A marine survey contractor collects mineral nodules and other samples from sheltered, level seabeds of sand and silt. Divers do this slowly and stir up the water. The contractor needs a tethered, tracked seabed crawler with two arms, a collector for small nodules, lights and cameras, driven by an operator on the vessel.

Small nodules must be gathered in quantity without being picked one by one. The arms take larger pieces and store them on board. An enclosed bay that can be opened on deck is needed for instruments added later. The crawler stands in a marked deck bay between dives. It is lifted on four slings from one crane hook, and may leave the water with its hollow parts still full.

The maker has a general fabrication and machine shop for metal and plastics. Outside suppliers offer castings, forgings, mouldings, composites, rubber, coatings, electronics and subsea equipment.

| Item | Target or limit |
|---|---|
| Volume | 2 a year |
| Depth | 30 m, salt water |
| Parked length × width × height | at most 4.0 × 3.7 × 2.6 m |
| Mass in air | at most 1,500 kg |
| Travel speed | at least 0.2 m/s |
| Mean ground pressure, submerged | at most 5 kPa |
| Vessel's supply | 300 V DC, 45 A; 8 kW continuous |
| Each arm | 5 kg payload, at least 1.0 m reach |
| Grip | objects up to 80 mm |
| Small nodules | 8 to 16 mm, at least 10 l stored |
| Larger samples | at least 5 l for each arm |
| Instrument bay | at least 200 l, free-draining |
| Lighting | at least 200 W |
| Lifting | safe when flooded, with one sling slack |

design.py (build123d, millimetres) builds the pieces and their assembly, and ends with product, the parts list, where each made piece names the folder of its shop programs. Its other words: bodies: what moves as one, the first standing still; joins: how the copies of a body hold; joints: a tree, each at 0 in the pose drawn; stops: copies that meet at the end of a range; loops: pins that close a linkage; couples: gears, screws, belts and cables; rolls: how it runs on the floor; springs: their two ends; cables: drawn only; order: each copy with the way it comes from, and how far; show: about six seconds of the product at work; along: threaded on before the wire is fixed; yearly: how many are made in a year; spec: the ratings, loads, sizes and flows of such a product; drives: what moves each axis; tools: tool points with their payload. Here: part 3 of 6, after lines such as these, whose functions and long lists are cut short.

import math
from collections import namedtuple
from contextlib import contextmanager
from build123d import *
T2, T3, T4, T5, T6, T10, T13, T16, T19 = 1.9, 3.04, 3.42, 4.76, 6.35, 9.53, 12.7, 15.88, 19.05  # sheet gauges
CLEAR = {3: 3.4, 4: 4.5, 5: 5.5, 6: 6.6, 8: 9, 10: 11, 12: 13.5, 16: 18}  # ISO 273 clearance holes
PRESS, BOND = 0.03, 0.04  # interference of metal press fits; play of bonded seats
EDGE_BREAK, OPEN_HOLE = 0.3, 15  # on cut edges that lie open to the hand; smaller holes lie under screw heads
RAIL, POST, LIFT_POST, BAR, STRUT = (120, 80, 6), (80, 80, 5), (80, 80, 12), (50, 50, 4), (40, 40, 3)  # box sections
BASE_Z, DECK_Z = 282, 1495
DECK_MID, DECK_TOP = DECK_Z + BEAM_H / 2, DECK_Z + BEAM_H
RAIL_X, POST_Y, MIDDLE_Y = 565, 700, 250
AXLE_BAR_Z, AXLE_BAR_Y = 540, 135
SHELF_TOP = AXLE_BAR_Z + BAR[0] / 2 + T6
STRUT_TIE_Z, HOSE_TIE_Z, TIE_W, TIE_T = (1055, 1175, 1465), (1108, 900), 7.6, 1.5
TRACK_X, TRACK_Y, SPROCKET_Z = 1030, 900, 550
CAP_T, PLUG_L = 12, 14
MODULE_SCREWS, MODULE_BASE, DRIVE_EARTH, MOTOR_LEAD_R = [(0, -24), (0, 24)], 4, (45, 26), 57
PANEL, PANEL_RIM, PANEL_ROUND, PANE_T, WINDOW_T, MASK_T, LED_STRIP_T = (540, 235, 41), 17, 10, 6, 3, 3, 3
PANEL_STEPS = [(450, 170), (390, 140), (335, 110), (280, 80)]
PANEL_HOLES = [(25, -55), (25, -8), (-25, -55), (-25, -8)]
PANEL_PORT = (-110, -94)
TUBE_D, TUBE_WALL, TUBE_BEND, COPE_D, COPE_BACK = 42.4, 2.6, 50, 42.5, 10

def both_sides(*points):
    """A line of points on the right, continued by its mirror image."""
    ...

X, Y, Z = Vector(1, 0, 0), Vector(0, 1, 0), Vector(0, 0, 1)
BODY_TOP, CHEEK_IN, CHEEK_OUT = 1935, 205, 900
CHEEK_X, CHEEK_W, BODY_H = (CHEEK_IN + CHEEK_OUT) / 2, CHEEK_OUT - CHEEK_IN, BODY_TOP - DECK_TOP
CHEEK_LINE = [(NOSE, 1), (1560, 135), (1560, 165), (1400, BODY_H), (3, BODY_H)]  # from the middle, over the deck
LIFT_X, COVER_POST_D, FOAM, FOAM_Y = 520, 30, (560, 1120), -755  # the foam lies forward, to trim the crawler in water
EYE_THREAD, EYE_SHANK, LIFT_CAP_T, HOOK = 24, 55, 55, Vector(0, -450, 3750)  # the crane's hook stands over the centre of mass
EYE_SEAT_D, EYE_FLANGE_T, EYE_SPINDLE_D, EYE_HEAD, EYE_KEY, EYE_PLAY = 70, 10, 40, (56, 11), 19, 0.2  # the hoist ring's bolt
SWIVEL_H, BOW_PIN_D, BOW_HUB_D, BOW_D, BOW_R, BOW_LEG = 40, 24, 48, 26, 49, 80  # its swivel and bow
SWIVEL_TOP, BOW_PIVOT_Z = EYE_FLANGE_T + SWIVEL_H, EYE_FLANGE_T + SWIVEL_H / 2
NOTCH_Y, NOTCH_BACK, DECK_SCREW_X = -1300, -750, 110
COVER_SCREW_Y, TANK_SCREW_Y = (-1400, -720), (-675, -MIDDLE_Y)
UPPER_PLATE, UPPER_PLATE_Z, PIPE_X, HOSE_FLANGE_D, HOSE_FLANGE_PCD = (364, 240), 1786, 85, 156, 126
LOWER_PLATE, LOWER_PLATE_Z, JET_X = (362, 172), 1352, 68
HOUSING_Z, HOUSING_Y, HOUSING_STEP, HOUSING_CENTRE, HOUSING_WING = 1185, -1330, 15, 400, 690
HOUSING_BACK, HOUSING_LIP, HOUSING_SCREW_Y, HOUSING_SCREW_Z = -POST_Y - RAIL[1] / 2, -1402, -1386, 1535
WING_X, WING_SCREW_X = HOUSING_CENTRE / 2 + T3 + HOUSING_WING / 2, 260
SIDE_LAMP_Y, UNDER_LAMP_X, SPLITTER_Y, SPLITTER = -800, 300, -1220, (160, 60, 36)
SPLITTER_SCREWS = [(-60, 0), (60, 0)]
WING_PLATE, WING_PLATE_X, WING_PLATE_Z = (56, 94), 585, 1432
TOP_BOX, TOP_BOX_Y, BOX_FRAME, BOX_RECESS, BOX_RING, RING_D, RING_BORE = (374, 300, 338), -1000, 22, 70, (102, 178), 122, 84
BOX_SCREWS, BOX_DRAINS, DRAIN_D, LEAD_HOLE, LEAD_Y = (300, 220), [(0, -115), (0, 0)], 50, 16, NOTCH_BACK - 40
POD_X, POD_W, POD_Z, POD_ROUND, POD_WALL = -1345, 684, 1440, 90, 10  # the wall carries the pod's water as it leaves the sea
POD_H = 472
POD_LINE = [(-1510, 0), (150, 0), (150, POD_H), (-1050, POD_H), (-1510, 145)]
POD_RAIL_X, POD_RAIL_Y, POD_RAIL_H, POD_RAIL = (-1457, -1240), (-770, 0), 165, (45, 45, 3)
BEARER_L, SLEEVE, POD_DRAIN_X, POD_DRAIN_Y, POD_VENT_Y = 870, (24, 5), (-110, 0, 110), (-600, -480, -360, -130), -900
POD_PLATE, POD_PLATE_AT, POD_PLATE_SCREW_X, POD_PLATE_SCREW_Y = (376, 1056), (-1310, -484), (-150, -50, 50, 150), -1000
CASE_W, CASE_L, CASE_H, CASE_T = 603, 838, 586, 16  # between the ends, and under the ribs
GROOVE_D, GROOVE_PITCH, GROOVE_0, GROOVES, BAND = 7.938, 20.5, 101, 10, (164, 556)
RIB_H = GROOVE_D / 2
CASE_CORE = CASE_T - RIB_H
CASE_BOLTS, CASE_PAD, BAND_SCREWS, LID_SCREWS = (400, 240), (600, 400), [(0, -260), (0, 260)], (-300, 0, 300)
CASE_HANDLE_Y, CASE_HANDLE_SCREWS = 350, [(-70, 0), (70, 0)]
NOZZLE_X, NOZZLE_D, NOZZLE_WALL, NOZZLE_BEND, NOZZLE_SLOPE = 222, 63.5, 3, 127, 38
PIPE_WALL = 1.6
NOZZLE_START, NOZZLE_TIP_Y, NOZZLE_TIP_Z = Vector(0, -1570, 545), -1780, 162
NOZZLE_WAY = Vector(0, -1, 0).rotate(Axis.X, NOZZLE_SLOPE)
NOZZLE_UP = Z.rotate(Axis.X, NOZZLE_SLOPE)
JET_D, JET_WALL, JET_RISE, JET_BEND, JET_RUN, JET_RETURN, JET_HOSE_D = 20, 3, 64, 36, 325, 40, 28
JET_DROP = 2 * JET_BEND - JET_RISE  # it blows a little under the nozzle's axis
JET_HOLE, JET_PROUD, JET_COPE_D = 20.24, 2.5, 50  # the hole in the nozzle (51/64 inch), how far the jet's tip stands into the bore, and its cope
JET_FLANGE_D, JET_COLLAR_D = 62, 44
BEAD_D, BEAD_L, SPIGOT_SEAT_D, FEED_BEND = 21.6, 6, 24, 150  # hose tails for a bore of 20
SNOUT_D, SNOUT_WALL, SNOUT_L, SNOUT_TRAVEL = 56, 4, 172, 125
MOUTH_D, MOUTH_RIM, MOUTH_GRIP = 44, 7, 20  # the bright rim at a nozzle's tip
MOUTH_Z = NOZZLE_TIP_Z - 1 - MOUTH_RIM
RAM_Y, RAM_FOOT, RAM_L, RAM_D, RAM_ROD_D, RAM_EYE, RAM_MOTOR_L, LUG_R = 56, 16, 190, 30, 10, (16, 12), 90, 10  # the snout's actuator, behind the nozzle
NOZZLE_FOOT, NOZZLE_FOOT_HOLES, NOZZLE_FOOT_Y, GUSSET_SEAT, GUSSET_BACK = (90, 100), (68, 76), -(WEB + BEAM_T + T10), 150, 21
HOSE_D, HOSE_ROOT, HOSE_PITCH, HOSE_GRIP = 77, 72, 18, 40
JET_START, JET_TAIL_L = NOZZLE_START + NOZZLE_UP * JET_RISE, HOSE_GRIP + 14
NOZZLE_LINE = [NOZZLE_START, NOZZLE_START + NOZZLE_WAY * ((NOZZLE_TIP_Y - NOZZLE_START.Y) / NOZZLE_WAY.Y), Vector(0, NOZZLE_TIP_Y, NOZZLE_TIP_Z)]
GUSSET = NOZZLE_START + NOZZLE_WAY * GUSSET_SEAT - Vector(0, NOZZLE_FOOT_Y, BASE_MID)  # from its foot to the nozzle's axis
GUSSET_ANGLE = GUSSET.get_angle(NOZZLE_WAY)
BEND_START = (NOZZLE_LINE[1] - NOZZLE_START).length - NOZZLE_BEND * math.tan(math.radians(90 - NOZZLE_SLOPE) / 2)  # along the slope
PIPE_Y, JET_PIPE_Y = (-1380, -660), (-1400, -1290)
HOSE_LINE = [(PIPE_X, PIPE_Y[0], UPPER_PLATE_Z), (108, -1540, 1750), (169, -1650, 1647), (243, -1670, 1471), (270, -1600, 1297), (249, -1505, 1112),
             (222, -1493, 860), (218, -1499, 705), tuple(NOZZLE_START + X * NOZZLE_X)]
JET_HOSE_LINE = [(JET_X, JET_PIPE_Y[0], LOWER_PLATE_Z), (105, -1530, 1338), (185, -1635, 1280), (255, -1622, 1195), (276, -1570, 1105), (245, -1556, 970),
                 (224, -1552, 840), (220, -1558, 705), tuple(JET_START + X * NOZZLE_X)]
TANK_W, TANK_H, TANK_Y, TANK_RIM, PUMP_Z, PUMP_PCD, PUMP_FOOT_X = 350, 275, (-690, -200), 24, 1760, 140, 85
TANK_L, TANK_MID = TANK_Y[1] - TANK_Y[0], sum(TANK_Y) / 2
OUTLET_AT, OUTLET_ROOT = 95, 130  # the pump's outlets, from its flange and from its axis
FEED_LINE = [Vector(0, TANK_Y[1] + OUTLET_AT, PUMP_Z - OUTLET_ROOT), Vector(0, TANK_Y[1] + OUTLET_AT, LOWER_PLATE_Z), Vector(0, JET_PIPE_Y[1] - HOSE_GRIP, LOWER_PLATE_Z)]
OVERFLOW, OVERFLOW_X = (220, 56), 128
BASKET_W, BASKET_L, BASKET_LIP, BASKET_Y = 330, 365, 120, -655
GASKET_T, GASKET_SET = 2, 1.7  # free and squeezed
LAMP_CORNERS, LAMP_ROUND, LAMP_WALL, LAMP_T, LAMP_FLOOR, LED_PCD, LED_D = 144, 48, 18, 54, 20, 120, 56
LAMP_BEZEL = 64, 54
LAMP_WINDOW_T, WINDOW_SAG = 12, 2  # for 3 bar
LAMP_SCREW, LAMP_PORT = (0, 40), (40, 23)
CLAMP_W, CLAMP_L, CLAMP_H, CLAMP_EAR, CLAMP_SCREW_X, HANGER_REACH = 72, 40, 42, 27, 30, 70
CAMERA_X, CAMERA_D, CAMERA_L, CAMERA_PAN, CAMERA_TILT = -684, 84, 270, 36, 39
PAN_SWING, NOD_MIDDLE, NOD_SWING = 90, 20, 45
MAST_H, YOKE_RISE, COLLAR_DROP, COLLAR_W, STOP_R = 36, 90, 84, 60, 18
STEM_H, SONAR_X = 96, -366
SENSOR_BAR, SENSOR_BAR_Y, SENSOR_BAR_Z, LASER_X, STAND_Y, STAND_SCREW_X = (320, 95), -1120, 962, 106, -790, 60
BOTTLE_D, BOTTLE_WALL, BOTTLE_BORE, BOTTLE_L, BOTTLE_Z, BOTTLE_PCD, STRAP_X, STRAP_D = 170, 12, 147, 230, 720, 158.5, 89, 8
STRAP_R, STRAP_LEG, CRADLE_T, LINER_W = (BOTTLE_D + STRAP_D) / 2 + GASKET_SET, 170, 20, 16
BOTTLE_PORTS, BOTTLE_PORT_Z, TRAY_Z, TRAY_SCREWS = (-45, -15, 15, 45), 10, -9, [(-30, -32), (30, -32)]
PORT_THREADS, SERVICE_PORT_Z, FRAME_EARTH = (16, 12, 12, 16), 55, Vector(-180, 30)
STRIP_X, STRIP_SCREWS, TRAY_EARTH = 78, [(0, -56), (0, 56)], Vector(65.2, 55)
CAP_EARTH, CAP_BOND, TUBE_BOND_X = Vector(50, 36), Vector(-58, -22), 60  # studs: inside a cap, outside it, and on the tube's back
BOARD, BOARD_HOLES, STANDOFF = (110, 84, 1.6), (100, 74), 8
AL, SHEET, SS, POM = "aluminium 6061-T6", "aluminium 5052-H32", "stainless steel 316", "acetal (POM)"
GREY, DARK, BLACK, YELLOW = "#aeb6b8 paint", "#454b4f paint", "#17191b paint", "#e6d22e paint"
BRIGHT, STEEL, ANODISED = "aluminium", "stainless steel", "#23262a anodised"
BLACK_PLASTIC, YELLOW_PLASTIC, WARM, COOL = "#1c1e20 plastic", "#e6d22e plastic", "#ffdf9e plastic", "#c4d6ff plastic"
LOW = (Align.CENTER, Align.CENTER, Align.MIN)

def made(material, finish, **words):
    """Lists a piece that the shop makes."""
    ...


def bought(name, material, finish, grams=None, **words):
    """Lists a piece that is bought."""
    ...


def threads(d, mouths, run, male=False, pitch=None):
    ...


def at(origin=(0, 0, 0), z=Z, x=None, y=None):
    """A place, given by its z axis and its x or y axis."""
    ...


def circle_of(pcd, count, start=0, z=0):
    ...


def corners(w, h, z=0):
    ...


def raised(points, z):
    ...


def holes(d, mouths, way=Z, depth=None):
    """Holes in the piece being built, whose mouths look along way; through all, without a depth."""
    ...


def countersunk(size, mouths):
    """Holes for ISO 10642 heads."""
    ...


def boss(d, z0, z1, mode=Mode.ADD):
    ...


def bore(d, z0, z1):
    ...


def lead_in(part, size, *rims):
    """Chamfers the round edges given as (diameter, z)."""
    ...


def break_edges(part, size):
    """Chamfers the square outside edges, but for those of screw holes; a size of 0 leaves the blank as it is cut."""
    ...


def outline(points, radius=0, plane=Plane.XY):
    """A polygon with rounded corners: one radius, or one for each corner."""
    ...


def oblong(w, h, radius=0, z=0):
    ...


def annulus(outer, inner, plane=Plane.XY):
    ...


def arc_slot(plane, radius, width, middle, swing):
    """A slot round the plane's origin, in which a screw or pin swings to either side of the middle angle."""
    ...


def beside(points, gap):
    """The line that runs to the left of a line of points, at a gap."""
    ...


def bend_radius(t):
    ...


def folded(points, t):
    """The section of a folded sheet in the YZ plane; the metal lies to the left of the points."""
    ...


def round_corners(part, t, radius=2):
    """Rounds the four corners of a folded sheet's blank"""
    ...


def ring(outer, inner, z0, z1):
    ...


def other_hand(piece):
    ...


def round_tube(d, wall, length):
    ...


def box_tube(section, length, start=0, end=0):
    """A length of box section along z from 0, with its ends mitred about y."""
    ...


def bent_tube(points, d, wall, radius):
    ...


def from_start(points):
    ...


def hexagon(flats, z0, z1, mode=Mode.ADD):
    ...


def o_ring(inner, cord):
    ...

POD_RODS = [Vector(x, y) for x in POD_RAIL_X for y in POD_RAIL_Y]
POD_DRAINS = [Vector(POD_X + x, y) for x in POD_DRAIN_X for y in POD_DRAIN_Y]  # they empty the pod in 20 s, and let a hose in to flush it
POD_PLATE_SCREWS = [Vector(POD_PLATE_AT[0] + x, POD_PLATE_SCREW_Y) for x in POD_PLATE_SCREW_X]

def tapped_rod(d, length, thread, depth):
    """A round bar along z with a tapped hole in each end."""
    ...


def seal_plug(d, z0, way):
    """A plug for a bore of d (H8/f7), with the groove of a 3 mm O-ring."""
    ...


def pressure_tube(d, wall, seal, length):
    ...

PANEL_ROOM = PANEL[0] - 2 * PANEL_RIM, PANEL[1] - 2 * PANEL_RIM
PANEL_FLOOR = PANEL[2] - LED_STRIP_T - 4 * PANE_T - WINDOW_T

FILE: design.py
@made(AL, "#2c3a44 paint")
def make_panel_tray(edge=EDGE_BREAK):
    with BuildPart() as part:
        extrude(oblong(PANEL[0], PANEL[1], 2), PANEL[2])
        extrude(oblong(*PANEL_ROOM, PANEL_ROUND, PANEL_FLOOR), PANEL[2], mode=Mode.SUBTRACT)
        holes(10, PANEL_HOLES)
        holes(8, [PANEL_PORT])
        break_edges(part, edge)
    return part.part


def light_frame(window):
    """A frame of opal acrylic, lit from behind; each step in the stack shows as a rectangle of another brightness."""
    with BuildPart() as part:
        extrude(oblong(PANEL_ROOM[0] - 7, PANEL_ROOM[1] - 7, 7), PANE_T)
        extrude(oblong(*window, 6), PANE_T, mode=Mode.SUBTRACT)
        with Locations(Vector(PANEL_PORT) - Y * 3):
            Hole(6)  # a notch for the lead and the potting
    return part.part


@made("acrylic", "#e2ebff plastic")
def make_first_light_frame():
    return light_frame(PANEL_STEPS[0])


@made("acrylic", "#9db8f0 plastic")
def make_second_light_frame():
    return light_frame(PANEL_STEPS[1])


@made("acrylic", COOL)
def make_third_light_frame():
    return light_frame(PANEL_STEPS[2])


@made("acrylic", "#86a4e4 plastic")
def make_fourth_light_frame():
    return light_frame(PANEL_STEPS[3])


@made("acrylic", "#1e2c48 plastic")
def make_panel_mask():
    """The dark middle of a light panel; it also keeps the potting out of the mounting holes."""
    with BuildPart() as part:
        extrude(oblong(PANEL_STEPS[3][0] - 1, PANEL_STEPS[3][1] - 1, 6), MASK_T)
    return part.part


@made("acrylic", "clear")
def make_panel_window():
    with BuildPart() as part:
        extrude(oblong(PANEL_ROOM[0] - 2, PANEL_ROOM[1] - 2, 9), WINDOW_T)
    return part.part


@bought("LED strip 24 V 20 W, cool white, IP68 in a polyurethane sleeve, 3 m, on white backing", "TPU", "white plastic", 200)
def make_led_strip():
    """Three laps lie flat on the tray's floor, which cools them, and shine forward; drawn as one sheet"""
    with BuildPart() as part:
        extrude(oblong(PANEL_ROOM[0] - 5, PANEL_ROOM[1] - 5, PANEL_ROUND), LED_STRIP_T)
        extrude(oblong(*PANEL_STEPS[3], 6), LED_STRIP_T, mode=Mode.SUBTRACT)
    return part.part


# ---------------------------------------------------------------- lamps, cameras and their mounts
def lamp_outline(radius, z=0):
    """A triangle with round corners."""
    return outline([(p.X, p.Y) for p in circle_of(LAMP_CORNERS + 4 * radius, 3, 90)], radius, Plane.XY.offset(z))


LAMP_SCREWS = circle_of(LAMP_CORNERS + 2 * LAMP_ROUND - LAMP_WALL, 3, 90) + circle_of(LAMP_CORNERS / 2 + 2 * LAMP_ROUND - LAMP_WALL, 3, 30)


@made(AL, BRIGHT)
def make_lamp_body():
    with BuildPart() as part:
        extrude(lamp_outline(LAMP_ROUND), LAMP_T)
        extrude(lamp_outline(LAMP_ROUND - LAMP_WALL, LAMP_FLOOR), LAMP_T, mode=Mode.SUBTRACT)
        holes(4, raised(LAMP_SCREWS, LAMP_T), Z, 11)
        holes(8, [LAMP_SCREW], -Z, 13.2)
        holes(12, [LAMP_PORT])
    return part.part


def lamp_layer(t):
    with BuildPart() as part:
        extrude(lamp_outline(LAMP_ROUND - 1), t)
        holes(CLEAR[4], LAMP_SCREWS)
    return part.part


@made("rubber EPDM", "black rubber")
def make_lamp_gasket():
    with BuildPart() as part:
        add(lamp_layer(GASKET_T))
        extrude(lamp_outline(LAMP_ROUND - LAMP_WALL), GASKET_T, mode=Mode.SUBTRACT)
    return part.part


@made("acrylic", "clear")
def make_lamp_window():
    return lamp_layer(LAMP_WINDOW_T)


@made(SHEET, ANODISED)
def make_lamp_face():
    with BuildPart() as part:
        add(lamp_layer(T3))
        holes(LED_D + 4, circle_of(LED_PCD, 3, 90))
    return part.part


@made(SS, "chrome")
def make_lamp_bezel():
    return ring(*LAMP_BEZEL, 0, T2)


@bought("LED spot module 24 V 10 W, warm white, on a metal-core board, with reflector", AL, WARM, 60)
def make_led_spot():
    h = LAMP_T - LAMP_FLOOR + GASKET_SET - WINDOW_SAG
    with BuildPart() as part:
        revolve(outline([(0, 0), (20, 0), (20, 12), (LED_D / 2, h - 4), (LED_D / 2, h), (LED_D / 2 - 3, h), (8, h - 3), (0, h - 1.5)], 0, Plane.XZ), Axis.Z)
    return part.part


@made(SS, BLACK)
def make_lamp_hanger():
    """Its origin is on the guard rail's axis; the slot sets the lamp's height."""
    with BuildPart() as part:
        extrude(folded([(18, -CLAMP_H), (-HANGER_REACH, -CLAMP_H), (-HANGER_REACH, -196)], T6), 25, both=True)
        with BuildSketch(Plane.XZ):
            with Locations((0, -128)):
                SlotCenterToCenter(100, 8.5, rotation=90)
        extrude(amount=HANGER_REACH, mode=Mode.SUBTRACT)
        holes(8.5, [(0, 0)])
    return part.part


@made(AL, BRIGHT)
def make_clamp_base():
    """The tube lies along z, the mounting face looks to -y."""
    with BuildPart() as part:
        extrude(outline(both_sides((CLAMP_W / 2, -1), (CLAMP_W / 2, -26), (20, -CLAMP_H))), CLAMP_L / 2, both=True)
        Hole(TUBE_D / 2)
        holes(5, [(side * CLAMP_SCREW_X, -1, 0) for side in (-1, 1)], Y, 14)
        holes(8, [(0, -CLAMP_H, 0)], -Y, 14)
    return part.part


@made(AL, BRIGHT)
def make_clamp_cap():
    with BuildPart() as part:
        extrude(outline(both_sides((CLAMP_W / 2, 1), (CLAMP_W / 2, CLAMP_EAR)), [0, 1, 1, 0]), CLAMP_L / 2, both=True)
        Hole(TUBE_D / 2)
        holes(CLEAR[5], [(side * CLAMP_SCREW_X, 0, 0) for side in (-1, 1)], Y)
    return part.part


@made(AL, ANODISED)
def make_camera_mast():
    with BuildPart() as part:
        boss(28, 0, MAST_H)
        boss(50, MAST_H - 12, MAST_H)
        Hole(4)
        holes(6 - PRESS, [(0, STOP_R)])
    return part.part


@made(SHEET, ANODISED)
def make_camera_yoke():
    """Its origin is on the pan axis; the tilt axis lies along y."""
    with BuildPart() as part:
        extrude(folded([(-30, 0), (COLLAR_W / 2 + T6, 0), (COLLAR_W / 2 + T6, YOKE_RISE + 30)], T6), 28, both=True)
        holes(8.3, [(0, 0)])
        holes(8.3, [(0, 0, YOKE_RISE)], Y)
        extrude(arc_slot(Plane.XY, STOP_R, 6.3, -90, PAN_SWING), T6, mode=Mode.SUBTRACT)
        extrude(arc_slot(Plane.XZ.shift_origin((0, 0, YOKE_RISE)), STOP_R, 6.3, 90 + NOD_MIDDLE, NOD_SWING), -COLLAR_W, mode=Mode.SUBTRACT)
    return part.part


@made(AL, BRIGHT)
def make_camera_collar():
    """A slit ring; its lug turns on the yoke."""
    with BuildPart() as part:
        boss(CAMERA_D + 16, 0, T19)
        extrude(outline(both_sides((COLLAR_W / 2, -COLLAR_DROP - 12), (COLLAR_W / 2, 0)), [4, 0, 0, 4]), T19)
        Hole(CAMERA_D / 2)
        extrude(outline([(-17, 0), (-17, -100), (-14, -100), (-14, 0)]), T19, mode=Mode.SUBTRACT)
        holes(6, [(-COLLAR_W / 2, -58, T19 / 2)], -X, 33)
        holes(CLEAR[6], [(-COLLAR_W / 2, -58, T19 / 2)], -X, 14)
        holes(8, [(COLLAR_W / 2, -COLLAR_DROP, T19 / 2)], X, 14)
        holes(6 - PRESS, [(COLLAR_W / 2, STOP_R - COLLAR_DROP, T19 / 2)], X, 11)
    return part.part


@bought("subsea zoom camera 24 V 8 W, stainless housing with window", SS, "chrome", 2400)
def make_zoom_camera():
    h = CAMERA_L / 2
    with BuildPart() as part:
        boss(CAMERA_D, -h, h)
        boss(CAMERA_D + 8, h - 26, h)
        boss(22, -h - 22, -h)
        bore(CAMERA_D - 10, h - 8, h)
        for z in (22 - h, -20):
            extrude(annulus(CAMERA_D + 2, CAMERA_D - 4, Plane.XY.offset(z)), 4, mode=Mode.SUBTRACT)
    return part.part


@bought("subsea zoom camera 24 V 8 W, stainless housing with window", "glass", "#10181c plastic", 40)
def make_zoom_camera_window():
    return ring(CAMERA_D - 10, 0, CAMERA_L / 2 - 8, CAMERA_L / 2 - 4)


@made(SS, "chrome")
def make_sensor_stem():
    return tapped_rod(26, STEM_H, 8, 14)


def hanging_sensor(d, neck):
    """A can that looks to -y and hangs by a neck and an M8 stud; its origin is the stud's root."""
    with BuildPart() as part:
        with Locations(at((0, 8, -neck - d / 2), -Y)):
            Cylinder(d / 2, 80)
        holes(d - 20, [(0, -32, -neck - d / 2)], -Y, 4)
        boss(26, -neck - 8, 0)
        boss(8, 0, 11)
    return part.part


@bought("subsea wide-angle camera 24 V 4 W with window", AL, BLACK_PLASTIC, 600, threads=threads(8, [(0, 0)], 11 * Z, True))
def make_nozzle_camera():
    return hanging_sensor(78, 2)


@bought("subsea sonar 24 V 6 W with bottom probe", AL, "#3d4640 plastic", 1200, threads=threads(8, [(0, 0)], 11 * Z, True))
def make_sonar():
    with BuildPart() as part:
        add(hanging_sensor(96, 30))
        boss(50, -14, -2)
        boss(12, -200, -120)
        boss(20, -225, -200)
        boss(8, -250, -225)
    return part.part


@bought("subsea LED flood lamp 24 V 20 W", AL, DARK, 650, threads=threads(8, [(0, 0)], 14 * Z))
def make_flood_lamp():
    with BuildPart() as part:
        revolve(outline([(0, 0), (30, 0), (30, 25), (49, 55), (49, 85), (44, 85), (44, 78), (0, 78)], 0, Plane.XZ), Axis.Z)
        bore(8, 0, 14)
    return part.part


@bought("subsea LED flood lamp 24 V 20 W", "glass", WARM, 80)
def make_flood_lens():
    return ring(88, 0, 78, 84)


def stud_sensor(d, length):
    with BuildPart() as part:
        boss(d, 0, length)
        boss(8, -T19, 0)
        bore(0.7 * d, length - 3, length)
    return part.part


@bought("subsea pilot camera 24 V 3 W with window", AL, BLACK_PLASTIC, 180, threads=threads(8, [(0, 0)], -T19 * Z, True))
def make_pilot_camera():
    return stud_sensor(52, 45)


@bought("subsea scaling laser 24 V 1 W, green", AL, "#59f08a plastic", 30, threads=threads(8, [(0, 0)], -T19 * Z, True))
def make_scaling_laser():
    return stud_sensor(18, 20)


@made(AL, DARK)
def make_sensor_bar(edge=EDGE_BREAK):
    with BuildPart() as part:
        extrude(oblong(*SENSOR_BAR, 40), T19)
        holes(8, [(x, 0) for x in (-LASER_X, -STAND_SCREW_X, 0, STAND_SCREW_X, LASER_X)])
        break_edges(part, edge)
    return part.part


@made(SHEET, DARK)
def make_sensor_stand():
    """Its origin is the heel, on the shelf; it reaches forward over the control housing."""
    front, head = SENSOR_BAR_Y - STAND_Y, SENSOR_BAR_Z - SHELF_TOP
    with BuildPart() as part:
        extrude(folded([(front, head + 35), (front, head - 135), (0, head - 135), (0, 0), (44, 0)], T5), 90, both=True)
        holes(CLEAR[6], [(side * STAND_SCREW_X, AXLE_BAR_Y - TRACK_Y - STAND_Y) for side in (-1, 1)])
        holes(CLEAR[8], [(x, 0, head) for x in (-STAND_SCREW_X, 0, STAND_SCREW_X)], Y)
        for x in (-40, 40):
            extrude(outline([(x - 34, head - 58), (x, head - 108), (x + 34, head - 58)], 5, Plane.XZ), -front, mode=Mode.SUBTRACT)
    return part.part


@made(SHEET, YELLOW)
def make_body_skin(edge=EDGE_BREAK):
    """A quarter of the upper body, with screw holes for either side."""
    with BuildPart() as part:
        extrude(folded(CHEEK_LINE, T3), CHEEK_W / 2, both=True)
        round_corners(part, T3)
        for d, y in ((EYE_THREAD, POST_Y), (10, MIDDLE_Y)):
            holes(d + 4, [(side * (CHEEK_X - LIFT_X), y) for side in (-1, 1)])
        holes(20, [(0, 1360)])  # lets the air out
        break_edges(part, edge)
    return part.part


@made(SHEET, YELLOW)
def make_body_side():
    edge = beside(CHEEK_LINE, T3)
    with BuildPart() as part:
        extrude(outline([*edge, (edge[-1][0], edge[0][1])], [0, *[bend_radius(T3)] * 3, 0, 0]), T3)
    return part.part


@bought("buoyancy block, rigid closed-cell PVC 200 kg/m3, cut to size", "PVC", "#d9c9a0 plastic", 38000)
def make_buoyancy_block():
    with BuildPart() as part:
        with BuildSketch():
            RectangleRounded(*FOAM, 20)
            for y, post in ((POST_Y, POST[0]), (MIDDLE_Y, COVER_POST_D)):
                with Locations((0, -y - FOAM_Y)):
                    RectangleRounded(post + 16, post + 16, 6, mode=Mode.SUBTRACT)
        extrude(amount=BODY_H - T3)
    return part.part


def edge_screws(w, h, across, up):
    """Screws round the rim of a plate."""
    spots = [(i, j) for i in range(across) for j in range(up) if i in (0, across - 1) or j in (0, up - 1)]
    return [Vector((w - 30) * (i / (across - 1) - 0.5), (h - 30) * (j / (up - 1) - 0.5)) for i, j in spots]


UPPER_SCREWS, LOWER_SCREWS = edge_screws(*UPPER_PLATE, 5, 4), edge_screws(*LOWER_PLATE, 3, 3)
FLANGE_SCREWS = circle_of(HOSE_FLANGE_PCD, 4, 45)


@made(SHEET, YELLOW)
def make_centre_cover(edge=EDGE_BREAK):
    """Its origin lies on the deck, under the middle of the top box."""
    front, back = NOTCH_Y - TOP_BOX_Y, NOTCH_BACK - TOP_BOX_Y
    with BuildPart() as part:
        extrude(folded([(back + 48, T4), (back, T4), (back, BODY_H), (front, BODY_H), (front, T4), (front - 120, T4)], T4), CHEEK_IN - 2, both=True)
        round_corners(part, T4)
        holes(CLEAR[6], [(side * DECK_SCREW_X, y - TOP_BOX_Y) for side in (-1, 1) for y in COVER_SCREW_Y] + corners(*BOX_SCREWS))
        holes(NOZZLE_D + 2.5, [(side * PIPE_X, 0, UPPER_PLATE_Z - DECK_TOP) for side in (-1, 1)], Y)
        holes(CLEAR[8], [(p.X, front, UPPER_PLATE_Z - DECK_TOP + p.Y) for p in UPPER_SCREWS], -Y, T4)
        holes(LEAD_HOLE, [(0, LEAD_Y - TOP_BOX_Y)])  # camera lead
        holes(20, BOX_DRAINS)
        break_edges(part, edge)
    return part.part


@made(AL, GREY)
def make_upper_bulkhead(edge=EDGE_BREAK):
    with BuildPart() as part:
        extrude(oblong(*UPPER_PLATE, 4), T10)
        holes(CLEAR[8], UPPER_SCREWS)
        for side in (-1, 1):
            holes(NOZZLE_D + 1, [(side * PIPE_X, 0)])
            holes(6, [p + X * side * PIPE_X for p in FLANGE_SCREWS])
        break_edges(part, edge)
    return part.part


@made(SS, GREY)
def make_lower_bulkhead(edge=EDGE_BREAK):
    with BuildPart() as part:
        extrude(oblong(*LOWER_PLATE, 4), T6)
        holes(CLEAR[8], LOWER_SCREWS)
        holes(SPIGOT_SEAT_D + 0.3, [(side * JET_X, 0) for side in (-1, 1)])
        break_edges(part, edge)
    return part.part


def housing_trough(front, width, t):
    """A length of the lower housing; its origin is its lower rear edge."""
    h, y = DECK_Z - HOUSING_Z, front - HOUSING_BACK
    with BuildPart() as part:
        extrude(folded([(HOUSING_LIP - HOUSING_BACK, h - t), (y, h - t), (y, 0), (0, 0), (0, h + 60)], t), width / 2, both=True)
        round_corners(part, t)
        with Locations((0, -270)):
            with GridLocations(150, 120, width // 170, 3):
                Hole(DRAIN_D / 2)  # it empties as the crane lifts it
    return part.part


@made(SHEET, YELLOW)
def make_housing_wing(edge=EDGE_BREAK):
    with BuildPart() as part:
        add(housing_trough(HOUSING_Y, HOUSING_WING, T3))
        for x in (-WING_SCREW_X, WING_SCREW_X):
            holes(CLEAR[6], [(x, HOUSING_SCREW_Y - HOUSING_BACK)])
            holes(CLEAR[8], [(x, SIDE_LAMP_Y - HOUSING_BACK)])
            holes(CLEAR[6], [(x, 0, HOUSING_SCREW_Z - HOUSING_Z)], Y)
        break_edges(part, edge)
    return part.part


@made(SHEET, YELLOW)
def make_housing_centre(edge=EDGE_BREAK):
    front, z = HOUSING_Y - HOUSING_STEP, LOWER_PLATE_Z - HOUSING_Z
    with BuildPart() as part:
        add(housing_trough(front, HOUSING_CENTRE, T4))
        holes(CLEAR[8], [(p.X, front - HOUSING_BACK, z + p.Y) for p in LOWER_SCREWS], -Y, T4)
        holes(JET_HOSE_D + 12, [(side * JET_X, 0, z) for side in (-1, 1)], Y)
        holes(CLEAR[6], [(x, SPLITTER_Y - HOUSING_BACK) for x, _ in SPLITTER_SCREWS])
        holes(LEAD_HOLE, [(0, LEAD_Y - HOUSING_BACK)])  # camera lead
        break_edges(part, edge)
    return part.part


def housing_plate(front):
    with BuildPart() as part:
        extrude(outline([(front - HOUSING_BACK, 0), (0, 0), (0, DECK_Z - HOUSING_Z - 1), (front - HOUSING_BACK, DECK_Z - HOUSING_Z - 1)], [8, 8, 2, 2]), T3)
    return part.part


@made(SHEET, YELLOW)
def make_housing_web():
    return housing_plate(HOUSING_Y - HOUSING_STEP)


@made(SHEET, YELLOW)
def make_housing_end(edge=EDGE_BREAK):
    with BuildPart() as part:
        add(housing_plate(HOUSING_Y))
        break_edges(part, edge)
    return part.part


@made(SHEET, GREY)
def make_wing_plate():
    with BuildPart() as part:
        extrude(oblong(*WING_PLATE, 8), T3)
    return part.part


@made(SHEET, GREY)
def make_box_plate(edge=EDGE_BREAK):
    """Floor and roof of the top box; the roof's holes let the air out."""
    with BuildPart() as part:
        extrude(oblong(TOP_BOX[0] + 6, TOP_BOX[1] + 16, 3), T6)
        holes(6, corners(*BOX_SCREWS))
        holes(20, BOX_DRAINS)
        break_edges(part, edge)
    return part.part


@made(SHEET, GREY)
def make_box_wall(edge=EDGE_BREAK):
    """Sides and back of the top box; x is up, and the origin is the middle of the open front."""
    w, d, h = TOP_BOX
    with BuildPart() as part:
        extrude(folded(both_sides((w / 2, 0), (w / 2, d)), T3), h / 2, both=True)
        round_corners(part, T3)
        holes(CLEAR[8], [(BOX_RING[1] - h / 2, BOX_RING[0])])
        break_edges(part, edge)
    return part.part


@made(SHEET, GREY)
def make_box_frame(edge=EDGE_BREAK):
    w, _, h = TOP_BOX
    with BuildPart() as part:
        extrude(oblong(w, h, 1), T3)
        extrude(oblong(w - 2 * BOX_FRAME, h - 2 * BOX_FRAME - 12, 3), T3, mode=Mode.SUBTRACT)
        break_edges(part, edge)
    return part.part


@made(SHEET, "#5d676b paint")
def make_box_partition():
    w, _, h = TOP_BOX
    with BuildPart() as part:
        extrude(oblong(w - 2 * T3, h), T3)
        holes(RING_BORE, [(BOX_RING[0], BOX_RING[1] - h / 2)])
    return part.part


@made(AL, GREY)
def make_box_ring():
    return ring(RING_D, RING_BORE, 0, T6)


HOIST_RING = "swivel hoist ring M24 x 55, forged stainless, WLL 2700 kg per ring in any direction"


@bought(HOIST_RING, SS, STEEL, threads=threads(EYE_THREAD, [(0, 0)], -EYE_SHANK * Z, True))
def make_lifting_eye_bolt():
    """The hoist ring's fixed part. Its flange takes no washer; it is set in jointing paste on bare faces, and tightened to 160 Nm"""
    top = SWIVEL_TOP + EYE_HEAD[1]
    with BuildPart() as part:
        boss(EYE_THREAD, -EYE_SHANK, 0)
        boss(EYE_SEAT_D, 0, EYE_FLANGE_T)
        boss(EYE_SPINDLE_D, EYE_FLANGE_T, SWIVEL_TOP)
        boss(EYE_HEAD[0], SWIVEL_TOP, top)
        hexagon(EYE_KEY, top - EYE_THREAD / 2, top, Mode.SUBTRACT)
        lead_in(part, 1, (EYE_THREAD, -EYE_SHANK), (EYE_HEAD[0], top))
    return part.part


@bought(HOIST_RING, SS, STEEL)
def make_lifting_eye_swivel():
    """Turns on the bolt, and carries the bow on two pins"""
    with BuildPart() as part:
        boss(EYE_SEAT_D, EYE_FLANGE_T + EYE_PLAY / 2, SWIVEL_TOP - EYE_PLAY / 2)
        with Locations(at(Z * BOW_PIVOT_Z, Y)):
            Cylinder(BOW_PIN_D / 2, 2 * BOW_R + BOW_D)
        Hole((EYE_SPINDLE_D + EYE_PLAY) / 2)
    return part.part


@bought(HOIST_RING, SS, STEEL)
def make_lifting_eye():
    """The bow, which swings into line with its sling; its origin is between the pins"""
    with BuildPart() as part:
        with BuildLine(Plane.YZ) as line:
            Line((-BOW_R, 0), (-BOW_R, BOW_LEG))
            CenterArc((0, BOW_LEG), BOW_R, 0, 180)
            Line((BOW_R, BOW_LEG), (BOW_R, 0))
        sweep(annulus(BOW_D, 0, Plane(at(-BOW_R * Y))), line.wire())
        with Locations(at(-BOW_R * Y, Y), at(BOW_R * Y, Y)):
            Cylinder(BOW_HUB_D / 2, 2 * BOW_R - EYE_SEAT_D - EYE_PLAY)
        holes(BOW_PIN_D + EYE_PLAY, [(0, 0)], Y)
    return part.part


# ---------------------------------------------------------------- pods
def pod_hull(inset=0):
    """The round pod as a solid, so far inside its skin."""
    with BuildPart() as part:
        extrude(outline(beside([POD_LINE[-1], *POD_LINE, POD_LINE[0]], inset)[1:-1], 0, Plane.YZ), POD_W / 2 - inset, both=True)
        fillet(part.edges(), POD_ROUND - inset)
    return part.part


@made("HDPE", YELLOW_PLASTIC)
def make_round_pod():
    with BuildPart() as part:
        add(pod_hull())
        add(pod_hull(POD_WALL), mode=Mode.SUBTRACT)
        holes(SLEEVE[0] + 1, [p - X * POD_X for p in POD_RODS])
        holes(DRAIN_D, [p - X * POD_X for p in POD_DRAINS], -Z, POD_WALL)
        holes(DRAIN_D, [(0, POD_VENT_Y, POD_H)], Z, POD_WALL)
        holes(6, [p - X * POD_X for p in raised(POD_PLATE_SCREWS, POD_H)], Z, POD_WALL)
    return part.part


@made(SHEET, GREY)
def make_pod_plate(edge=EDGE_BREAK):
    """Lies on the round pod, under the feet of its rails; four screws keep its front edge down."""
    with BuildPart() as part:
        extrude(oblong(*POD_PLATE, 10), T3)
        for d, points in ((CLEAR[12], POD_RODS), (CLEAR[6], POD_PLATE_SCREWS), (DRAIN_D, [Vector(POD_X, POD_VENT_Y)])):
            holes(d, [p - POD_PLATE_AT for p in points])
        break_edges(part, edge)
    return part.part


@made(AL, BRIGHT)
def make_pod_sleeve():
    return round_tube(*SLEEVE, POD_H)


@made(AL, DARK)
def make_pod_rail():
    return box_tube(POD_RAIL, POD_RAIL_Y[1] - POD_RAIL_Y[0], -45, 45)


@made(AL, DARK)
def make_pod_rail_leg():
    return box_tube(POD_RAIL, POD_RAIL_H, 0, 45)


@made(AL, DARK, threads=threads(12, [(0, 0)], T13 * Z))
def make_pod_rail_foot():
    with BuildPart() as part:
        extrude(oblong(70, 70, 6), T13)
        Hole(6)
    return part.part

GROOVE_X = [side * (GROOVE_0 + GROOVE_PITCH * k) for side in (-1, 1) for k in range(GROOVES)]


def ribbed_panel(length):
    with BuildPart() as part:
        extrude(oblong(CASE_W, length), CASE_T)
        extrude(oblong(BAND[0] + 2, length, 0, CASE_CORE), RIB_H, mode=Mode.SUBTRACT)
        holes(GROOVE_D, [(x, 0, CASE_T) for x in GROOVE_X], Y)
        holes(5, BAND_SCREWS)
    return part.part


@made("HDPE", YELLOW_PLASTIC)
def make_long_ribbed_panel():
    with BuildPart() as part:
        add(ribbed_panel(CASE_L))
        holes(20, [(0, end * (CASE_HANDLE_Y - 45)) for end in (-1, 1)])  # flood holes
        holes(5, [(x, -CASE_HANDLE_Y) for x, _ in CASE_HANDLE_SCREWS])
        holes(5, [(CASE_W / 2, y, 6) for y in LID_SCREWS], X, 16)
    return part.part


@made("HDPE", YELLOW_PLASTIC)
def make_short_ribbed_panel():
    return ribbed_panel(CASE_H - 2 * CASE_CORE)


LID_HOLES = [(y, side * (CASE_H / 2 - CASE_CORE + 6)) for y in LID_SCREWS for side in (-1, 1)]


@made("HDPE", YELLOW_PLASTIC)
def make_case_wall():
    with BuildPart() as part:
        extrude(oblong(CASE_L + 8, CASE_H + 8, 10), CASE_T)
        holes(12, [p - Y * 20 for p in corners(*CASE_BOLTS)])
        holes(100, [(end * 352, -225) for end in (-1, 1)])  # drains
    return part.part


@made("HDPE", YELLOW_PLASTIC)
def make_case_cover():
    with BuildPart() as part:
        extrude(oblong(CASE_L + 8, CASE_H + 8, 10), CASE_T)
        holes(CLEAR[5], LID_HOLES)
    return part.part


@made(SHEET, GREY)
def make_case_band(edge=EDGE_BREAK):
    with BuildPart() as part:
        extrude(oblong(*BAND, 3), T5)
        countersunk(5, raised(BAND_SCREWS, T5))
        break_edges(part, edge)
    return part.part


@made(SS, DARK)
def make_case_strap():
    with BuildPart() as part:
        extrude(folded(both_sides((82, T2), (58, T2), (46, 30)), T2), 14, both=True)
        holes(CLEAR[5], [(y, x) for x, y in CASE_HANDLE_SCREWS])
    return part.part


# ---------------------------------------------------------------- collector
@made(SS, "chrome")
def make_nozzle():
    """A dredge's jet nozzle: 2.4 l/s blown up the slope at 16 m/s draw 5 l/s in at the mouth, and carry it up the hose at 2.4 m/s."""
    line = from_start(NOZZLE_LINE)
    with BuildPart() as part:
        add(bent_tube(line, NOZZLE_D, NOZZLE_WALL, NOZZLE_BEND))
        holes(JET_HOLE, [NOZZLE_WAY * JET_RUN - NOZZLE_UP * JET_DROP], NOZZLE_WAY, 2 * JET_RETURN)
    return part.part


@made("TPU", "#8d9496 plastic")
def make_snout():
    """A length of polyurethane tube, 95 Shore A, that slides in the nozzle. On a stone it folds back at about 200 N, and springs straight again"""
    return round_tube(SNOUT_D, SNOUT_WALL, SNOUT_L)


@made(SS, "chrome")
def make_snout_mouth():
    """The narrowest place of the passage. Held 29 over the bed, it draws 1.2 m/s along it; an 18 mm nodule sinks at 0.7 m/s."""
    spigot, top = SNOUT_D - 2 * SNOUT_WALL - 0.2, MOUTH_RIM + MOUTH_GRIP
    with BuildPart() as part:
        boss(NOZZLE_D, 0, MOUTH_RIM)
        boss(spigot, MOUTH_RIM, top)
        Hole(MOUTH_D / 2)
        lead_in(part, 1, (NOZZLE_D, 0), (MOUTH_D, 0))
        lead_in(part, 0.8, (spigot, top))
    return part.part


@made(SS, BLACK)
def make_mouth_lug():
    """Its origin is the middle of the mouth, and x points aft"""
    rim, back, top = NOZZLE_D / 2, RAM_Y + LUG_R, RAM_FOOT + LUG_R
    with BuildPart() as part:
        extrude(outline([(rim, 0), (back, RAM_FOOT - LUG_R - 2), (back, top), (RAM_Y - LUG_R, top), (rim + 2, MOUTH_RIM), (rim, MOUTH_RIM)], [0, 8, 8, 8, 2, 0]), T6)
        holes(CLEAR[6], [(RAM_Y, RAM_FOOT)])
    return part.part


RAM_HEAD = Vector(0, NOZZLE_TIP_Y + RAM_Y, MOUTH_Z + RAM_FOOT + RAM_L)


@made(SS, BLACK)
def make_nozzle_lug():
    """Under the nozzle's slope; its origin is the pin on which the actuator hangs, and x points aft"""
    seam = [NOZZLE_START + NOZZLE_WAY * (BEND_START - back) - NOZZLE_UP * NOZZLE_D / 2 - RAM_HEAD for back in (32, 2)]
    with BuildPart() as part:
        boss(2 * LUG_R, 0, T6)
        extrude(outline([(-7, 6), (7, -6), *((p.Y, p.Z) for p in seam)]), T6)
        holes(CLEAR[6], [(0, 0)])
    return part.part


RAM = "subsea linear actuator 24 V 8 W, 100 N at 20 mm/s, 125 stroke, with position sensor, RS-485 driver, self-locking screw, a sleeved pivot eye at its head and a plain eye on its rod"
RAM_BARREL, RAM_PISTON = (12, RAM_L - 13), (RAM_L - 38, RAM_L - 23)


def pivot_eye(z, neck_z):
    with Locations(at(Z * z, X)):
        Cylinder(RAM_EYE[0] / 2, RAM_EYE[1])
    boss(RAM_ROD_D, *sorted((z, neck_z)))
    holes(6.1, [Z * z], X)


@bought(RAM, AL, BLACK_PLASTIC, 480)
def make_snout_actuator():
    """Barrel, and the motor beside it; its origin is the rod's eye, drawn in. It swings on the sleeve in its head. The rod's eye is clamped to the mouth's lug, which keeps the snout from cocking, and slips when the snout folds"""
    low, top = RAM_BARREL
    with BuildPart() as part:
        boss(RAM_D, low, top)
        with BuildSketch(Plane.XY.offset(top)):
            with Locations((0, RAM_D / 2)):
                SlotCenterToCenter(RAM_D, RAM_D, rotation=90)
        extrude(amount=-RAM_MOTOR_L)
        pivot_eye(RAM_L, top)
        bore(RAM_ROD_D + 0.1, low, RAM_PISTON[1])
        bore(18.1, RAM_PISTON[0] - SNOUT_TRAVEL, RAM_PISTON[1])
    return part.part


@bought(RAM, SS, STEEL, 120)
def make_snout_rod():
    with BuildPart() as part:
        boss(18, *RAM_PISTON)
        pivot_eye(0, RAM_PISTON[0])
    return part.part


def jet_cope():
    """A point on the axis of the cut that lays the jet's tip along the wall of the nozzle's bend, and that axis; from the jet tube's origin."""
    reach = NOZZLE_BEND + NOZZLE_D / 2 - NOZZLE_WALL - JET_PROUD
    turn = math.degrees(math.acos((NOZZLE_BEND - JET_DROP) / reach))
    centre = NOZZLE_WAY * BEND_START - NOZZLE_UP * (NOZZLE_BEND + JET_RISE)
    return centre + NOZZLE_UP.rotate(Axis.X, turn) * (reach - JET_COPE_D / 2), NOZZLE_WAY.rotate(Axis.X, turn)


@made(SS, "chrome")
def make_jet_tube():
    """Runs from its hose tail down the nozzle's back, turns round, and enters the heel of its bend. Its tip is coped to the bore, and leaves 54 mm clear."""
    start, turn, down = NOZZLE_WAY * JET_TAIL_L, NOZZLE_WAY * JET_RUN, NOZZLE_UP * -JET_BEND
    centre, way = jet_cope()
    with BuildPart() as part:
        with BuildLine() as line:
            Line(start, turn)
            ThreePointArc(turn, turn + down + NOZZLE_WAY * JET_BEND, turn + 2 * down)
            Line(turn + 2 * down, turn + 2 * down - NOZZLE_WAY * JET_RETURN)
        sweep(annulus(JET_D, JET_D - 2 * JET_WALL, Plane(at(start, NOZZLE_WAY))), line.wire())
        holes(JET_COPE_D, [centre + way * JET_COPE_D / 2], way, JET_COPE_D)
    return part.part


def hose_tail(length, collar_d=SPIGOT_SEAT_D):
    """A hose tail along z from its tip, and the collar on which the hose stops; the clip sits behind the bead."""
    r, bead, collar, inner = JET_D / 2, BEAD_D / 2, collar_d / 2, JET_D / 2 - JET_WALL
    with BuildPart() as part:
        revolve(outline([(inner, 0), (r - 0.5, 0), (bead, BEAD_L - 1.5), (bead, BEAD_L), (r, BEAD_L), (r, HOSE_GRIP - 3), (bead, HOSE_GRIP - 3), (bead, HOSE_GRIP),
                         (collar, HOSE_GRIP), (collar, length), (inner, length)], 0, Plane.XZ), Axis.Z)
    return part.part


@made(SS, BLACK)
def make_jet_tail():
    """Its collar is welded to the jet tube."""
    return hose_tail(JET_TAIL_L, JET_COLLAR_D)


@made(SS, BLACK)
def make_nozzle_gusset():
    """A box section from the foot, coped to the nozzle"""
    length = GUSSET.length - GUSSET_BACK / math.sin(math.radians(GUSSET_ANGLE))
    with BuildPart() as part:
        add(box_tube(BAR, length, GUSSET_ANGLE - NOZZLE_SLOPE, GUSSET_ANGLE - 90))
        holes(NOZZLE_D, [Z * GUSSET.length], Z.rotate(Axis.Y, -GUSSET_ANGLE))
    return part.part


@made(SS, BLACK)
def make_nozzle_foot():
    with BuildPart() as part:
        extrude(oblong(*NOZZLE_FOOT, 5), T10)
        holes(CLEAR[10], corners(*NOZZLE_FOOT_HOLES))
    return part.part


@made(SS, STEEL)
def make_suction_pipe():
    return round_tube(NOZZLE_D, PIPE_WALL, PIPE_Y[1] - PIPE_Y[0])


@made(SS, STEEL)
def make_hose_flange():
    with BuildPart() as part:
        extrude(annulus(HOSE_FLANGE_D, NOZZLE_D + 0.2), T5)
        holes(CLEAR[6], FLANGE_SCREWS)
    return part.part


@made(SS, STEEL)
def make_jet_spigot():
    """Two hose tails, back to back; their collar is welded into the lower bulkhead."""
    half = (JET_PIPE_Y[1] - JET_PIPE_Y[0]) / 2
    with BuildPart() as part:
        add(hose_tail(half))
        mirror(about=Plane.XY.offset(half))
    return part.part


@made(SS, DARK)
def make_jet_flange():
    return ring(JET_FLANGE_D, SPIGOT_SEAT_D + 0.3, 0, T5)


def hose_path(points):
    """From a spigot that looks forward to one on the nozzle: a cuff, the free length, a cuff."""
    line = from_start(points)
    with BuildLine():
        free = Spline(line[0] - Y * 5, *line[1:-1], line[-1] - NOZZLE_WAY * 5, tangents=[-Y, NOZZLE_WAY], tangent_scalars=(1, 1))
        return Line(line[0] + Y * HOSE_GRIP, free @ 0), free, Line(free @ 1, line[-1] + NOZZLE_WAY * HOSE_GRIP)


def hose(points, inner, root, crest, pitch):
    first, free, last = hose_path(points)
    count = round(free.length / pitch)

    def rim(edge, u, d):
        way = edge % u
        return Wire.make_circle(d / 2, Plane(at(edge @ u, way, x=(X - way * way.X).normalized())))

    def skin(low, high):
        ribs = [[rim(free, (k + share) / count, d) for share, d in ((0, low), (0.5, high), (1, low))] for k in range(count)]
        cuffs = [[rim(cuff, 0, low), rim(cuff, 1, low)] for cuff in (first, last)]
        return [face for rims in ribs + cuffs for face in Shell.make_loft(rims).faces()]

    ends = [Face(rim(cuff, u, root), [rim(cuff, u, inner)]) for cuff, u in ((first, 0), (last, 1))]
    with BuildPart() as part:
        add(Solid(Shell([*skin(root, crest), *skin(inner, inner), *ends])), clean=False)
    return part.part


SUCTION_HOSE, JET_HOSE = "corrugated suction hose, 63.5 bore, 1.7 m", "rubber water hose, 20 bore, 1.2 m"


@bought(SUCTION_HOSE + ", right", "TPU", "#b9c4c0 plastic", 2200)
def make_right_suction_hose():
    return hose(HOSE_LINE, NOZZLE_D, HOSE_ROOT, HOSE_D, HOSE_PITCH)


@bought(SUCTION_HOSE + ", left", "TPU", "#b9c4c0 plastic", 2200)
def make_left_suction_hose():
    return other_hand(make_right_suction_hose())


@bought(JET_HOSE + ", right", "rubber EPDM", "black rubber", 450)
def make_right_jet_hose():
    return hose(JET_HOSE_LINE, JET_D, JET_HOSE_D, JET_HOSE_D, JET_HOSE_D)


@bought(JET_HOSE + ", left", "rubber EPDM", "black rubber", 450)
def make_left_jet_hose():
    return other_hand(make_right_jet_hose())


@bought("rubber water hose, 20 bore, 10 bar, 1.45 m", "rubber EPDM", "black rubber", 540)
def make_feed_hose():
    return bent_tube(from_start(FEED_LINE), JET_HOSE_D, (JET_HOSE_D - JET_D) / 2, FEED_BEND)


@bought("worm-drive hose clip 60-80", SS, STEEL, flexible=True)
def make_large_hose_clip():
    with BuildPart() as part:
        Cylinder(HOSE_ROOT / 2 + 0.5, 12)
        with Locations((HOSE_ROOT / 2 + 3.5, 0)):
            Box(8, 16, 10)
        Hole(HOSE_ROOT / 2 - 0.2)
    return part.part


@bought("open ear clip 28, band 7 x 0.6", SS, STEEL, flexible=True)
def make_small_hose_clip():
    r = JET_HOSE_D / 2 - 0.2
    with BuildPart() as part:
        with BuildSketch():
            for band, mode in ((0.6, Mode.ADD), (0, Mode.SUBTRACT)):
                Circle(r + band, mode=mode)
                Rectangle(r + 3 + band, 5 + 2 * band, align=(Align.MIN, Align.CENTER), mode=mode)
        extrude(amount=3.5, both=True)
    return part.part


def hose_tie_seat(z):
    """Where the tie crosses the right suction hose, the way that the hose runs there, and the step across to the jet hose."""
    large, small = (Pos(line[0]) * hose_path(line)[1] for line in (HOSE_LINE, JET_HOSE_LINE))
    steps = [k / 500 for k in range(500)]
    u = min(steps, key=lambda u: abs((large @ u).Z - z))
    centre, way = large @ u, large % u
    across = min((small @ v - centre for v in steps), key=lambda step: abs(step.dot(way)))
    return centre, way, across - way * across.dot(way)


HOSE_TIES = {name: hose_tie_seat(z) for name, z in zip(("Hose tie", "Lower hose tie"), HOSE_TIE_Z)}


def hose_tie(name):
    large, small, span = HOSE_D / 2 - 0.5, JET_HOSE_D / 2, round(HOSE_TIES[name][2].length)
    side = X.rotate(Axis.Z, math.degrees(math.acos((large - small) / span)))
    with BuildPart() as part:
        with BuildSketch():
            for band, mode in ((TIE_T, Mode.ADD), (0, Mode.SUBTRACT)):
                a, b = side * (large + band), X * span + side * (small + band)
                with BuildLine():
                    ThreePointArc(a, (-large - band, 0), (a.X, -a.Y))
                    Line((a.X, -a.Y), (b.X, -b.Y))
                    ThreePointArc((b.X, -b.Y), (span + small + band, 0), b)
                    Line(b, a)
                make_face(mode=mode)
        extrude(amount=TIE_W / 2, both=True)
    return part.part


@bought("cable tie 7.6 x 370", "PA6", BLACK_PLASTIC, flexible=True)
def make_hose_tie():
    return hose_tie("Hose tie")


@bought("cable tie 7.6 x 370", "PA6", BLACK_PLASTIC, flexible=True)
def make_lower_hose_tie():
    return hose_tie("Lower hose tie")


# Tank
LID_SIZE = TANK_W + 2 * TANK_RIM, TANK_L + 2 * TANK_RIM
TANK_LID_SCREWS = [Vector(i * (LID_SIZE[0] / 2 - 11), j * (TANK_L / 2 - 20)) for i in (-1, 1) for j in (-1, 0, 1)]


@made(SS, STEEL)
def make_tank_trough():
    with BuildPart() as part:
        extrude(folded(both_sides((TANK_W / 2, TANK_H), (TANK_W / 2, 0))[::-1], T3), TANK_L / 2 - T5, both=True)
        holes(CLEAR[6], [(y - TANK_MID, side * DECK_SCREW_X) for y in TANK_SCREW_Y for side in (-1, 1)])
        holes(CLEAR[6], [(TANK_L / 2 - 12, 0)])  # drain
    return part.part


def tank_wall():
    return outline(both_sides((TANK_W / 2, 0), (TANK_W / 2, TANK_H)), [6, 0, 0, 6])


@made(SS, STEEL)
def make_tank_inlet_wall():
    with BuildPart() as part:
        extrude(tank_wall(), T5)
        holes(NOZZLE_D + 8.5, [(side * PIPE_X, UPPER_PLATE_Z - DECK_TOP) for side in (-1, 1)])
    return part.part


def grommet(hole, inner, wall):
    with BuildPart() as part:
        boss(hole + 1, -wall - 3, 0)
        boss(hole + 11.5, 0, 4)
        Hole(inner / 2)
    return part.part


@bought("rubber pipe grommet 63.5 x 72", "rubber EPDM", "black rubber")
def make_pipe_grommet():
    return grommet(NOZZLE_D + 8.5, NOZZLE_D - 0.6, T5)


@bought("rubber grommet 28 x 40", "rubber EPDM", "black rubber")
def make_hose_grommet():
    return grommet(JET_HOSE_D + 12, JET_HOSE_D, T4)


@bought("rubber grommet 4 x 16", "rubber EPDM", "black rubber")
def make_cable_grommet():
    return grommet(LEAD_HOLE, 4, T4)


@made(SS, STEEL)
def make_tank_pump_wall():
    with BuildPart() as part:
        extrude(tank_wall(), T5)
        holes(90, [(0, PUMP_Z - DECK_TOP)])
        with BuildSketch():  # behind the basket, what the nozzles draw in overflows to the sea
            with Locations(*[(side * OVERFLOW_X, TANK_H / 2) for side in (-1, 1)]):
                SlotOverall(*OVERFLOW, rotation=90)
        extrude(amount=T5, mode=Mode.SUBTRACT)
        holes(CLEAR[8], [p + Y * (PUMP_Z - DECK_TOP) for p in circle_of(PUMP_PCD, 4, 45)])
    return part.part


def tank_layer(t, screw, opening=True):
    with BuildPart() as part:
        extrude(oblong(*LID_SIZE, 10), t)
        if opening:
            extrude(oblong(TANK_W - 2 * T3, TANK_L - 2 * T5, 4), t, mode=Mode.SUBTRACT)
        holes(screw, TANK_LID_SCREWS)
    return part.part


@made(SS, STEEL)
def make_tank_rim():
    return tank_layer(T6, 6)


@made("rubber EPDM", "black rubber")
def make_tank_gasket():
    return tank_layer(GASKET_T, CLEAR[6])


@made(AL, YELLOW)
def make_tank_hatch(edge=EDGE_BREAK):
    with BuildPart() as part:
        add(tank_layer(T5, CLEAR[6], opening=False))
        holes(5, CASE_HANDLE_SCREWS)
        break_edges(part, edge)
    return part.part


@made(SS, STEEL)
def make_tank_rib():
    with BuildPart() as part:
        extrude(outline(both_sides((TANK_W / 2 - 10, 0), (TANK_W / 2 - 10, -15), (TANK_W / 2 - 60, -40))), T5)
    return part.part


@made(SS, STEEL)
def make_basket_screen():
    """Lip, floor and slotted back: nodules of 6 to 18 mm stay, the water goes on to the pump. Larger ones are for the arms."""
    with BuildPart() as part:
        extrude(folded([(0, BASKET_LIP), (0, 0), (BASKET_L, 0), (BASKET_L, TANK_H)], T2), BASKET_W / 2, both=True)
        with BuildSketch(Plane.XZ.offset(-BASKET_L)):
            with Locations((0, TANK_H / 2)):
                with GridLocations(16, 120, 19, 2):
                    SlotOverall(105, 6, rotation=90)
        extrude(amount=T2, mode=Mode.SUBTRACT)
    return part.part


@made(SS, STEEL)
def make_basket_side(edge=EDGE_BREAK):
    with BuildPart() as part:
        extrude(outline([(0, 0), (BASKET_L, 0), (BASKET_L, TANK_H), (0, TANK_H)], 4), T2)
        with BuildSketch():
            with Locations((BASKET_L / 2, TANK_H - 35)):
                SlotOverall(110, 30)
        extrude(amount=T2, mode=Mode.SUBTRACT)
        break_edges(part, edge)
    return part.part


PUMP_FEET = [(side * PUMP_FOOT_X, PUMP_Z - DECK_TOP, MIDDLE_Y - TANK_Y[1]) for side in (-1, 1)]


@bought("submersible pump 300 V 3 kW, 17 m3/h at 3.5 bar, passes 8 mm solids, with two 20 mm hose tails and thermal cut-out", SS, STEEL, 42000, threads=threads(8, circle_of(PUMP_PCD, 4, 45), 14 * Z))
def make_pump():
    """Its axis is z, from the suction flange; y points down. It takes screened water from the tank, and sends all of it to the two jets."""
    tail = hose_tail(2 * HOSE_GRIP)
    with BuildPart() as part:
        for d, z0, z1 in ((170, 0, 18), (110, 18, 45), (260, 45, 145), (170, 145, 560)):
            boss(d, z0, z1)
        with Locations(*[at((side * JET_X, OUTLET_ROOT + HOSE_GRIP, OUTLET_AT), -Y) for side in (-1, 1)]):
            add(tail)
        with Locations(at((0, *PUMP_FEET[0][1:]), -Y)):
            Box(260, 60, 8, align=LOW)
            Box(100, 60, 90, align=LOW)
        bore(90, 0, 120)
        bore(220, 80, 110)
        holes(16, [(side * JET_X, OUTLET_ROOT + HOSE_GRIP, OUTLET_AT) for side in (-1, 1)], Y, OUTLET_ROOT)
        holes(8, circle_of(PUMP_PCD, 4, 45), -Z, 14)
        holes(CLEAR[8], PUMP_FEET, Y, 8)
    return part.part


# ---------------------------------------------------------------- pressure housings and electronics
@made(AL, "#6d7a78 anodised")
def make_pressure_tube():
    """Its threads and the seat of its stud are masked from the anodising."""
    with BuildPart() as part:
        add(pressure_tube(BOTTLE_D, BOTTLE_WALL, BOTTLE_BORE, BOTTLE_L))
        for side in (-1, 1):
            holes(5, circle_of(BOTTLE_PCD, 4, 45, side * BOTTLE_L / 2), side * Z, 15)
        holes(4, [(BOTTLE_D / 2, 0, TUBE_BOND_X)], X, 7)
    return part.part


@made(AL, ANODISED)
def make_pressure_cap():
    """Its threads and the seats of studs and anode are masked from the anodising."""
    with BuildPart() as part:
        boss(BOTTLE_D, -CAP_T, 0)
        seal_plug(BOTTLE_BORE, 0, 1)
        lead_in(part, 0.8, (BOTTLE_BORE - 0.08, PLUG_L), (BOTTLE_D, -CAP_T))
        holes(CLEAR[5], circle_of(BOTTLE_PCD, 4, 45))
        for x, d in zip(BOTTLE_PORTS, PORT_THREADS):
            holes(d, [(x, BOTTLE_PORT_Z)])
        holes(12, [(0, k * SERVICE_PORT_Z) for k in (-1, 1)])
        holes(4, raised([*TRAY_SCREWS, CAP_EARTH], PLUG_L), Z, 9)
        holes(4, raised([CAP_BOND], -CAP_T), -Z, 9)
    return part.part


@bought("ORING 140x3", "rubber NBR", "black rubber")
def make_housing_o_ring():
    return o_ring(BOTTLE_BORE - 5, 3)


@made(POM, BLACK_PLASTIC)
def make_cradle():
    with BuildPart() as part:
        extrude(outline(both_sides((STRAP_R + 12, SHELF_TOP - BOTTLE_Z), (STRAP_R + 12, -70)), 3), CRADLE_T)
        Hole(BOTTLE_D / 2)
        holes(CLEAR[8], [(side * STRAP_R, 0, CRADLE_T / 2) for side in (-1, 1)], Y)
    return part.part


@made(SS, STEEL)
def make_housing_strap():
    """A U-bolt, threaded M8 at both ends."""
    with BuildPart() as part:
        with BuildLine(Plane.YZ) as line:
            Line((-STRAP_R, -STRAP_LEG), (-STRAP_R, 0))
            ThreePointArc((-STRAP_R, 0), (0, STRAP_R), (STRAP_R, 0))
            Line((STRAP_R, 0), (STRAP_R, -STRAP_LEG))
        sweep(annulus(STRAP_D, 0, Plane((0, -STRAP_R, -STRAP_LEG))), line.line)
    return part.part


@bought("rubber strip 16 x 2, self-adhesive, 270 long", "rubber EPDM", "black rubber")
def make_strap_liner():
    """Keeps the stainless strap off the aluminium tube."""
    with BuildPart() as part:
        with BuildSketch():
            with Locations((0, (BOTTLE_D + GASKET_T) / 2)):
                Rectangle(LINER_W, GASKET_T)
        revolve(axis=Axis.X, revolution_arc=180)
    return part.part


@made(SHEET, BRIGHT)
def make_electronics_tray():
    """Its origin is the housing's middle, with y along the axis; it draws out with the left cap"""
    end = BOTTLE_L / 2 - PLUG_L
    with BuildPart() as part:
        extrude(folded([(end - 6, TRAY_Z), (-end, TRAY_Z), (-end, -39)], T5), 61, both=True)
        holes(CLEAR[4], [(x, 0, z) for x, z in TRAY_SCREWS], Y)
        holes(4, [(y, side * STRIP_X) for side in (-1, 1) for _, y in STRIP_SCREWS])
        holes(4, [(-bay.Y - y, bay.X) for bay in MODULE_BAYS + CONVERTER_BAYS for _, y in MODULE_SCREWS])
        holes(4, [(-TRAY_EARTH.Y, side * TRAY_EARTH.X) for side in (-1, 1)])
        holes(3, corners(*BOARD_HOLES[::-1]))
    return part.part
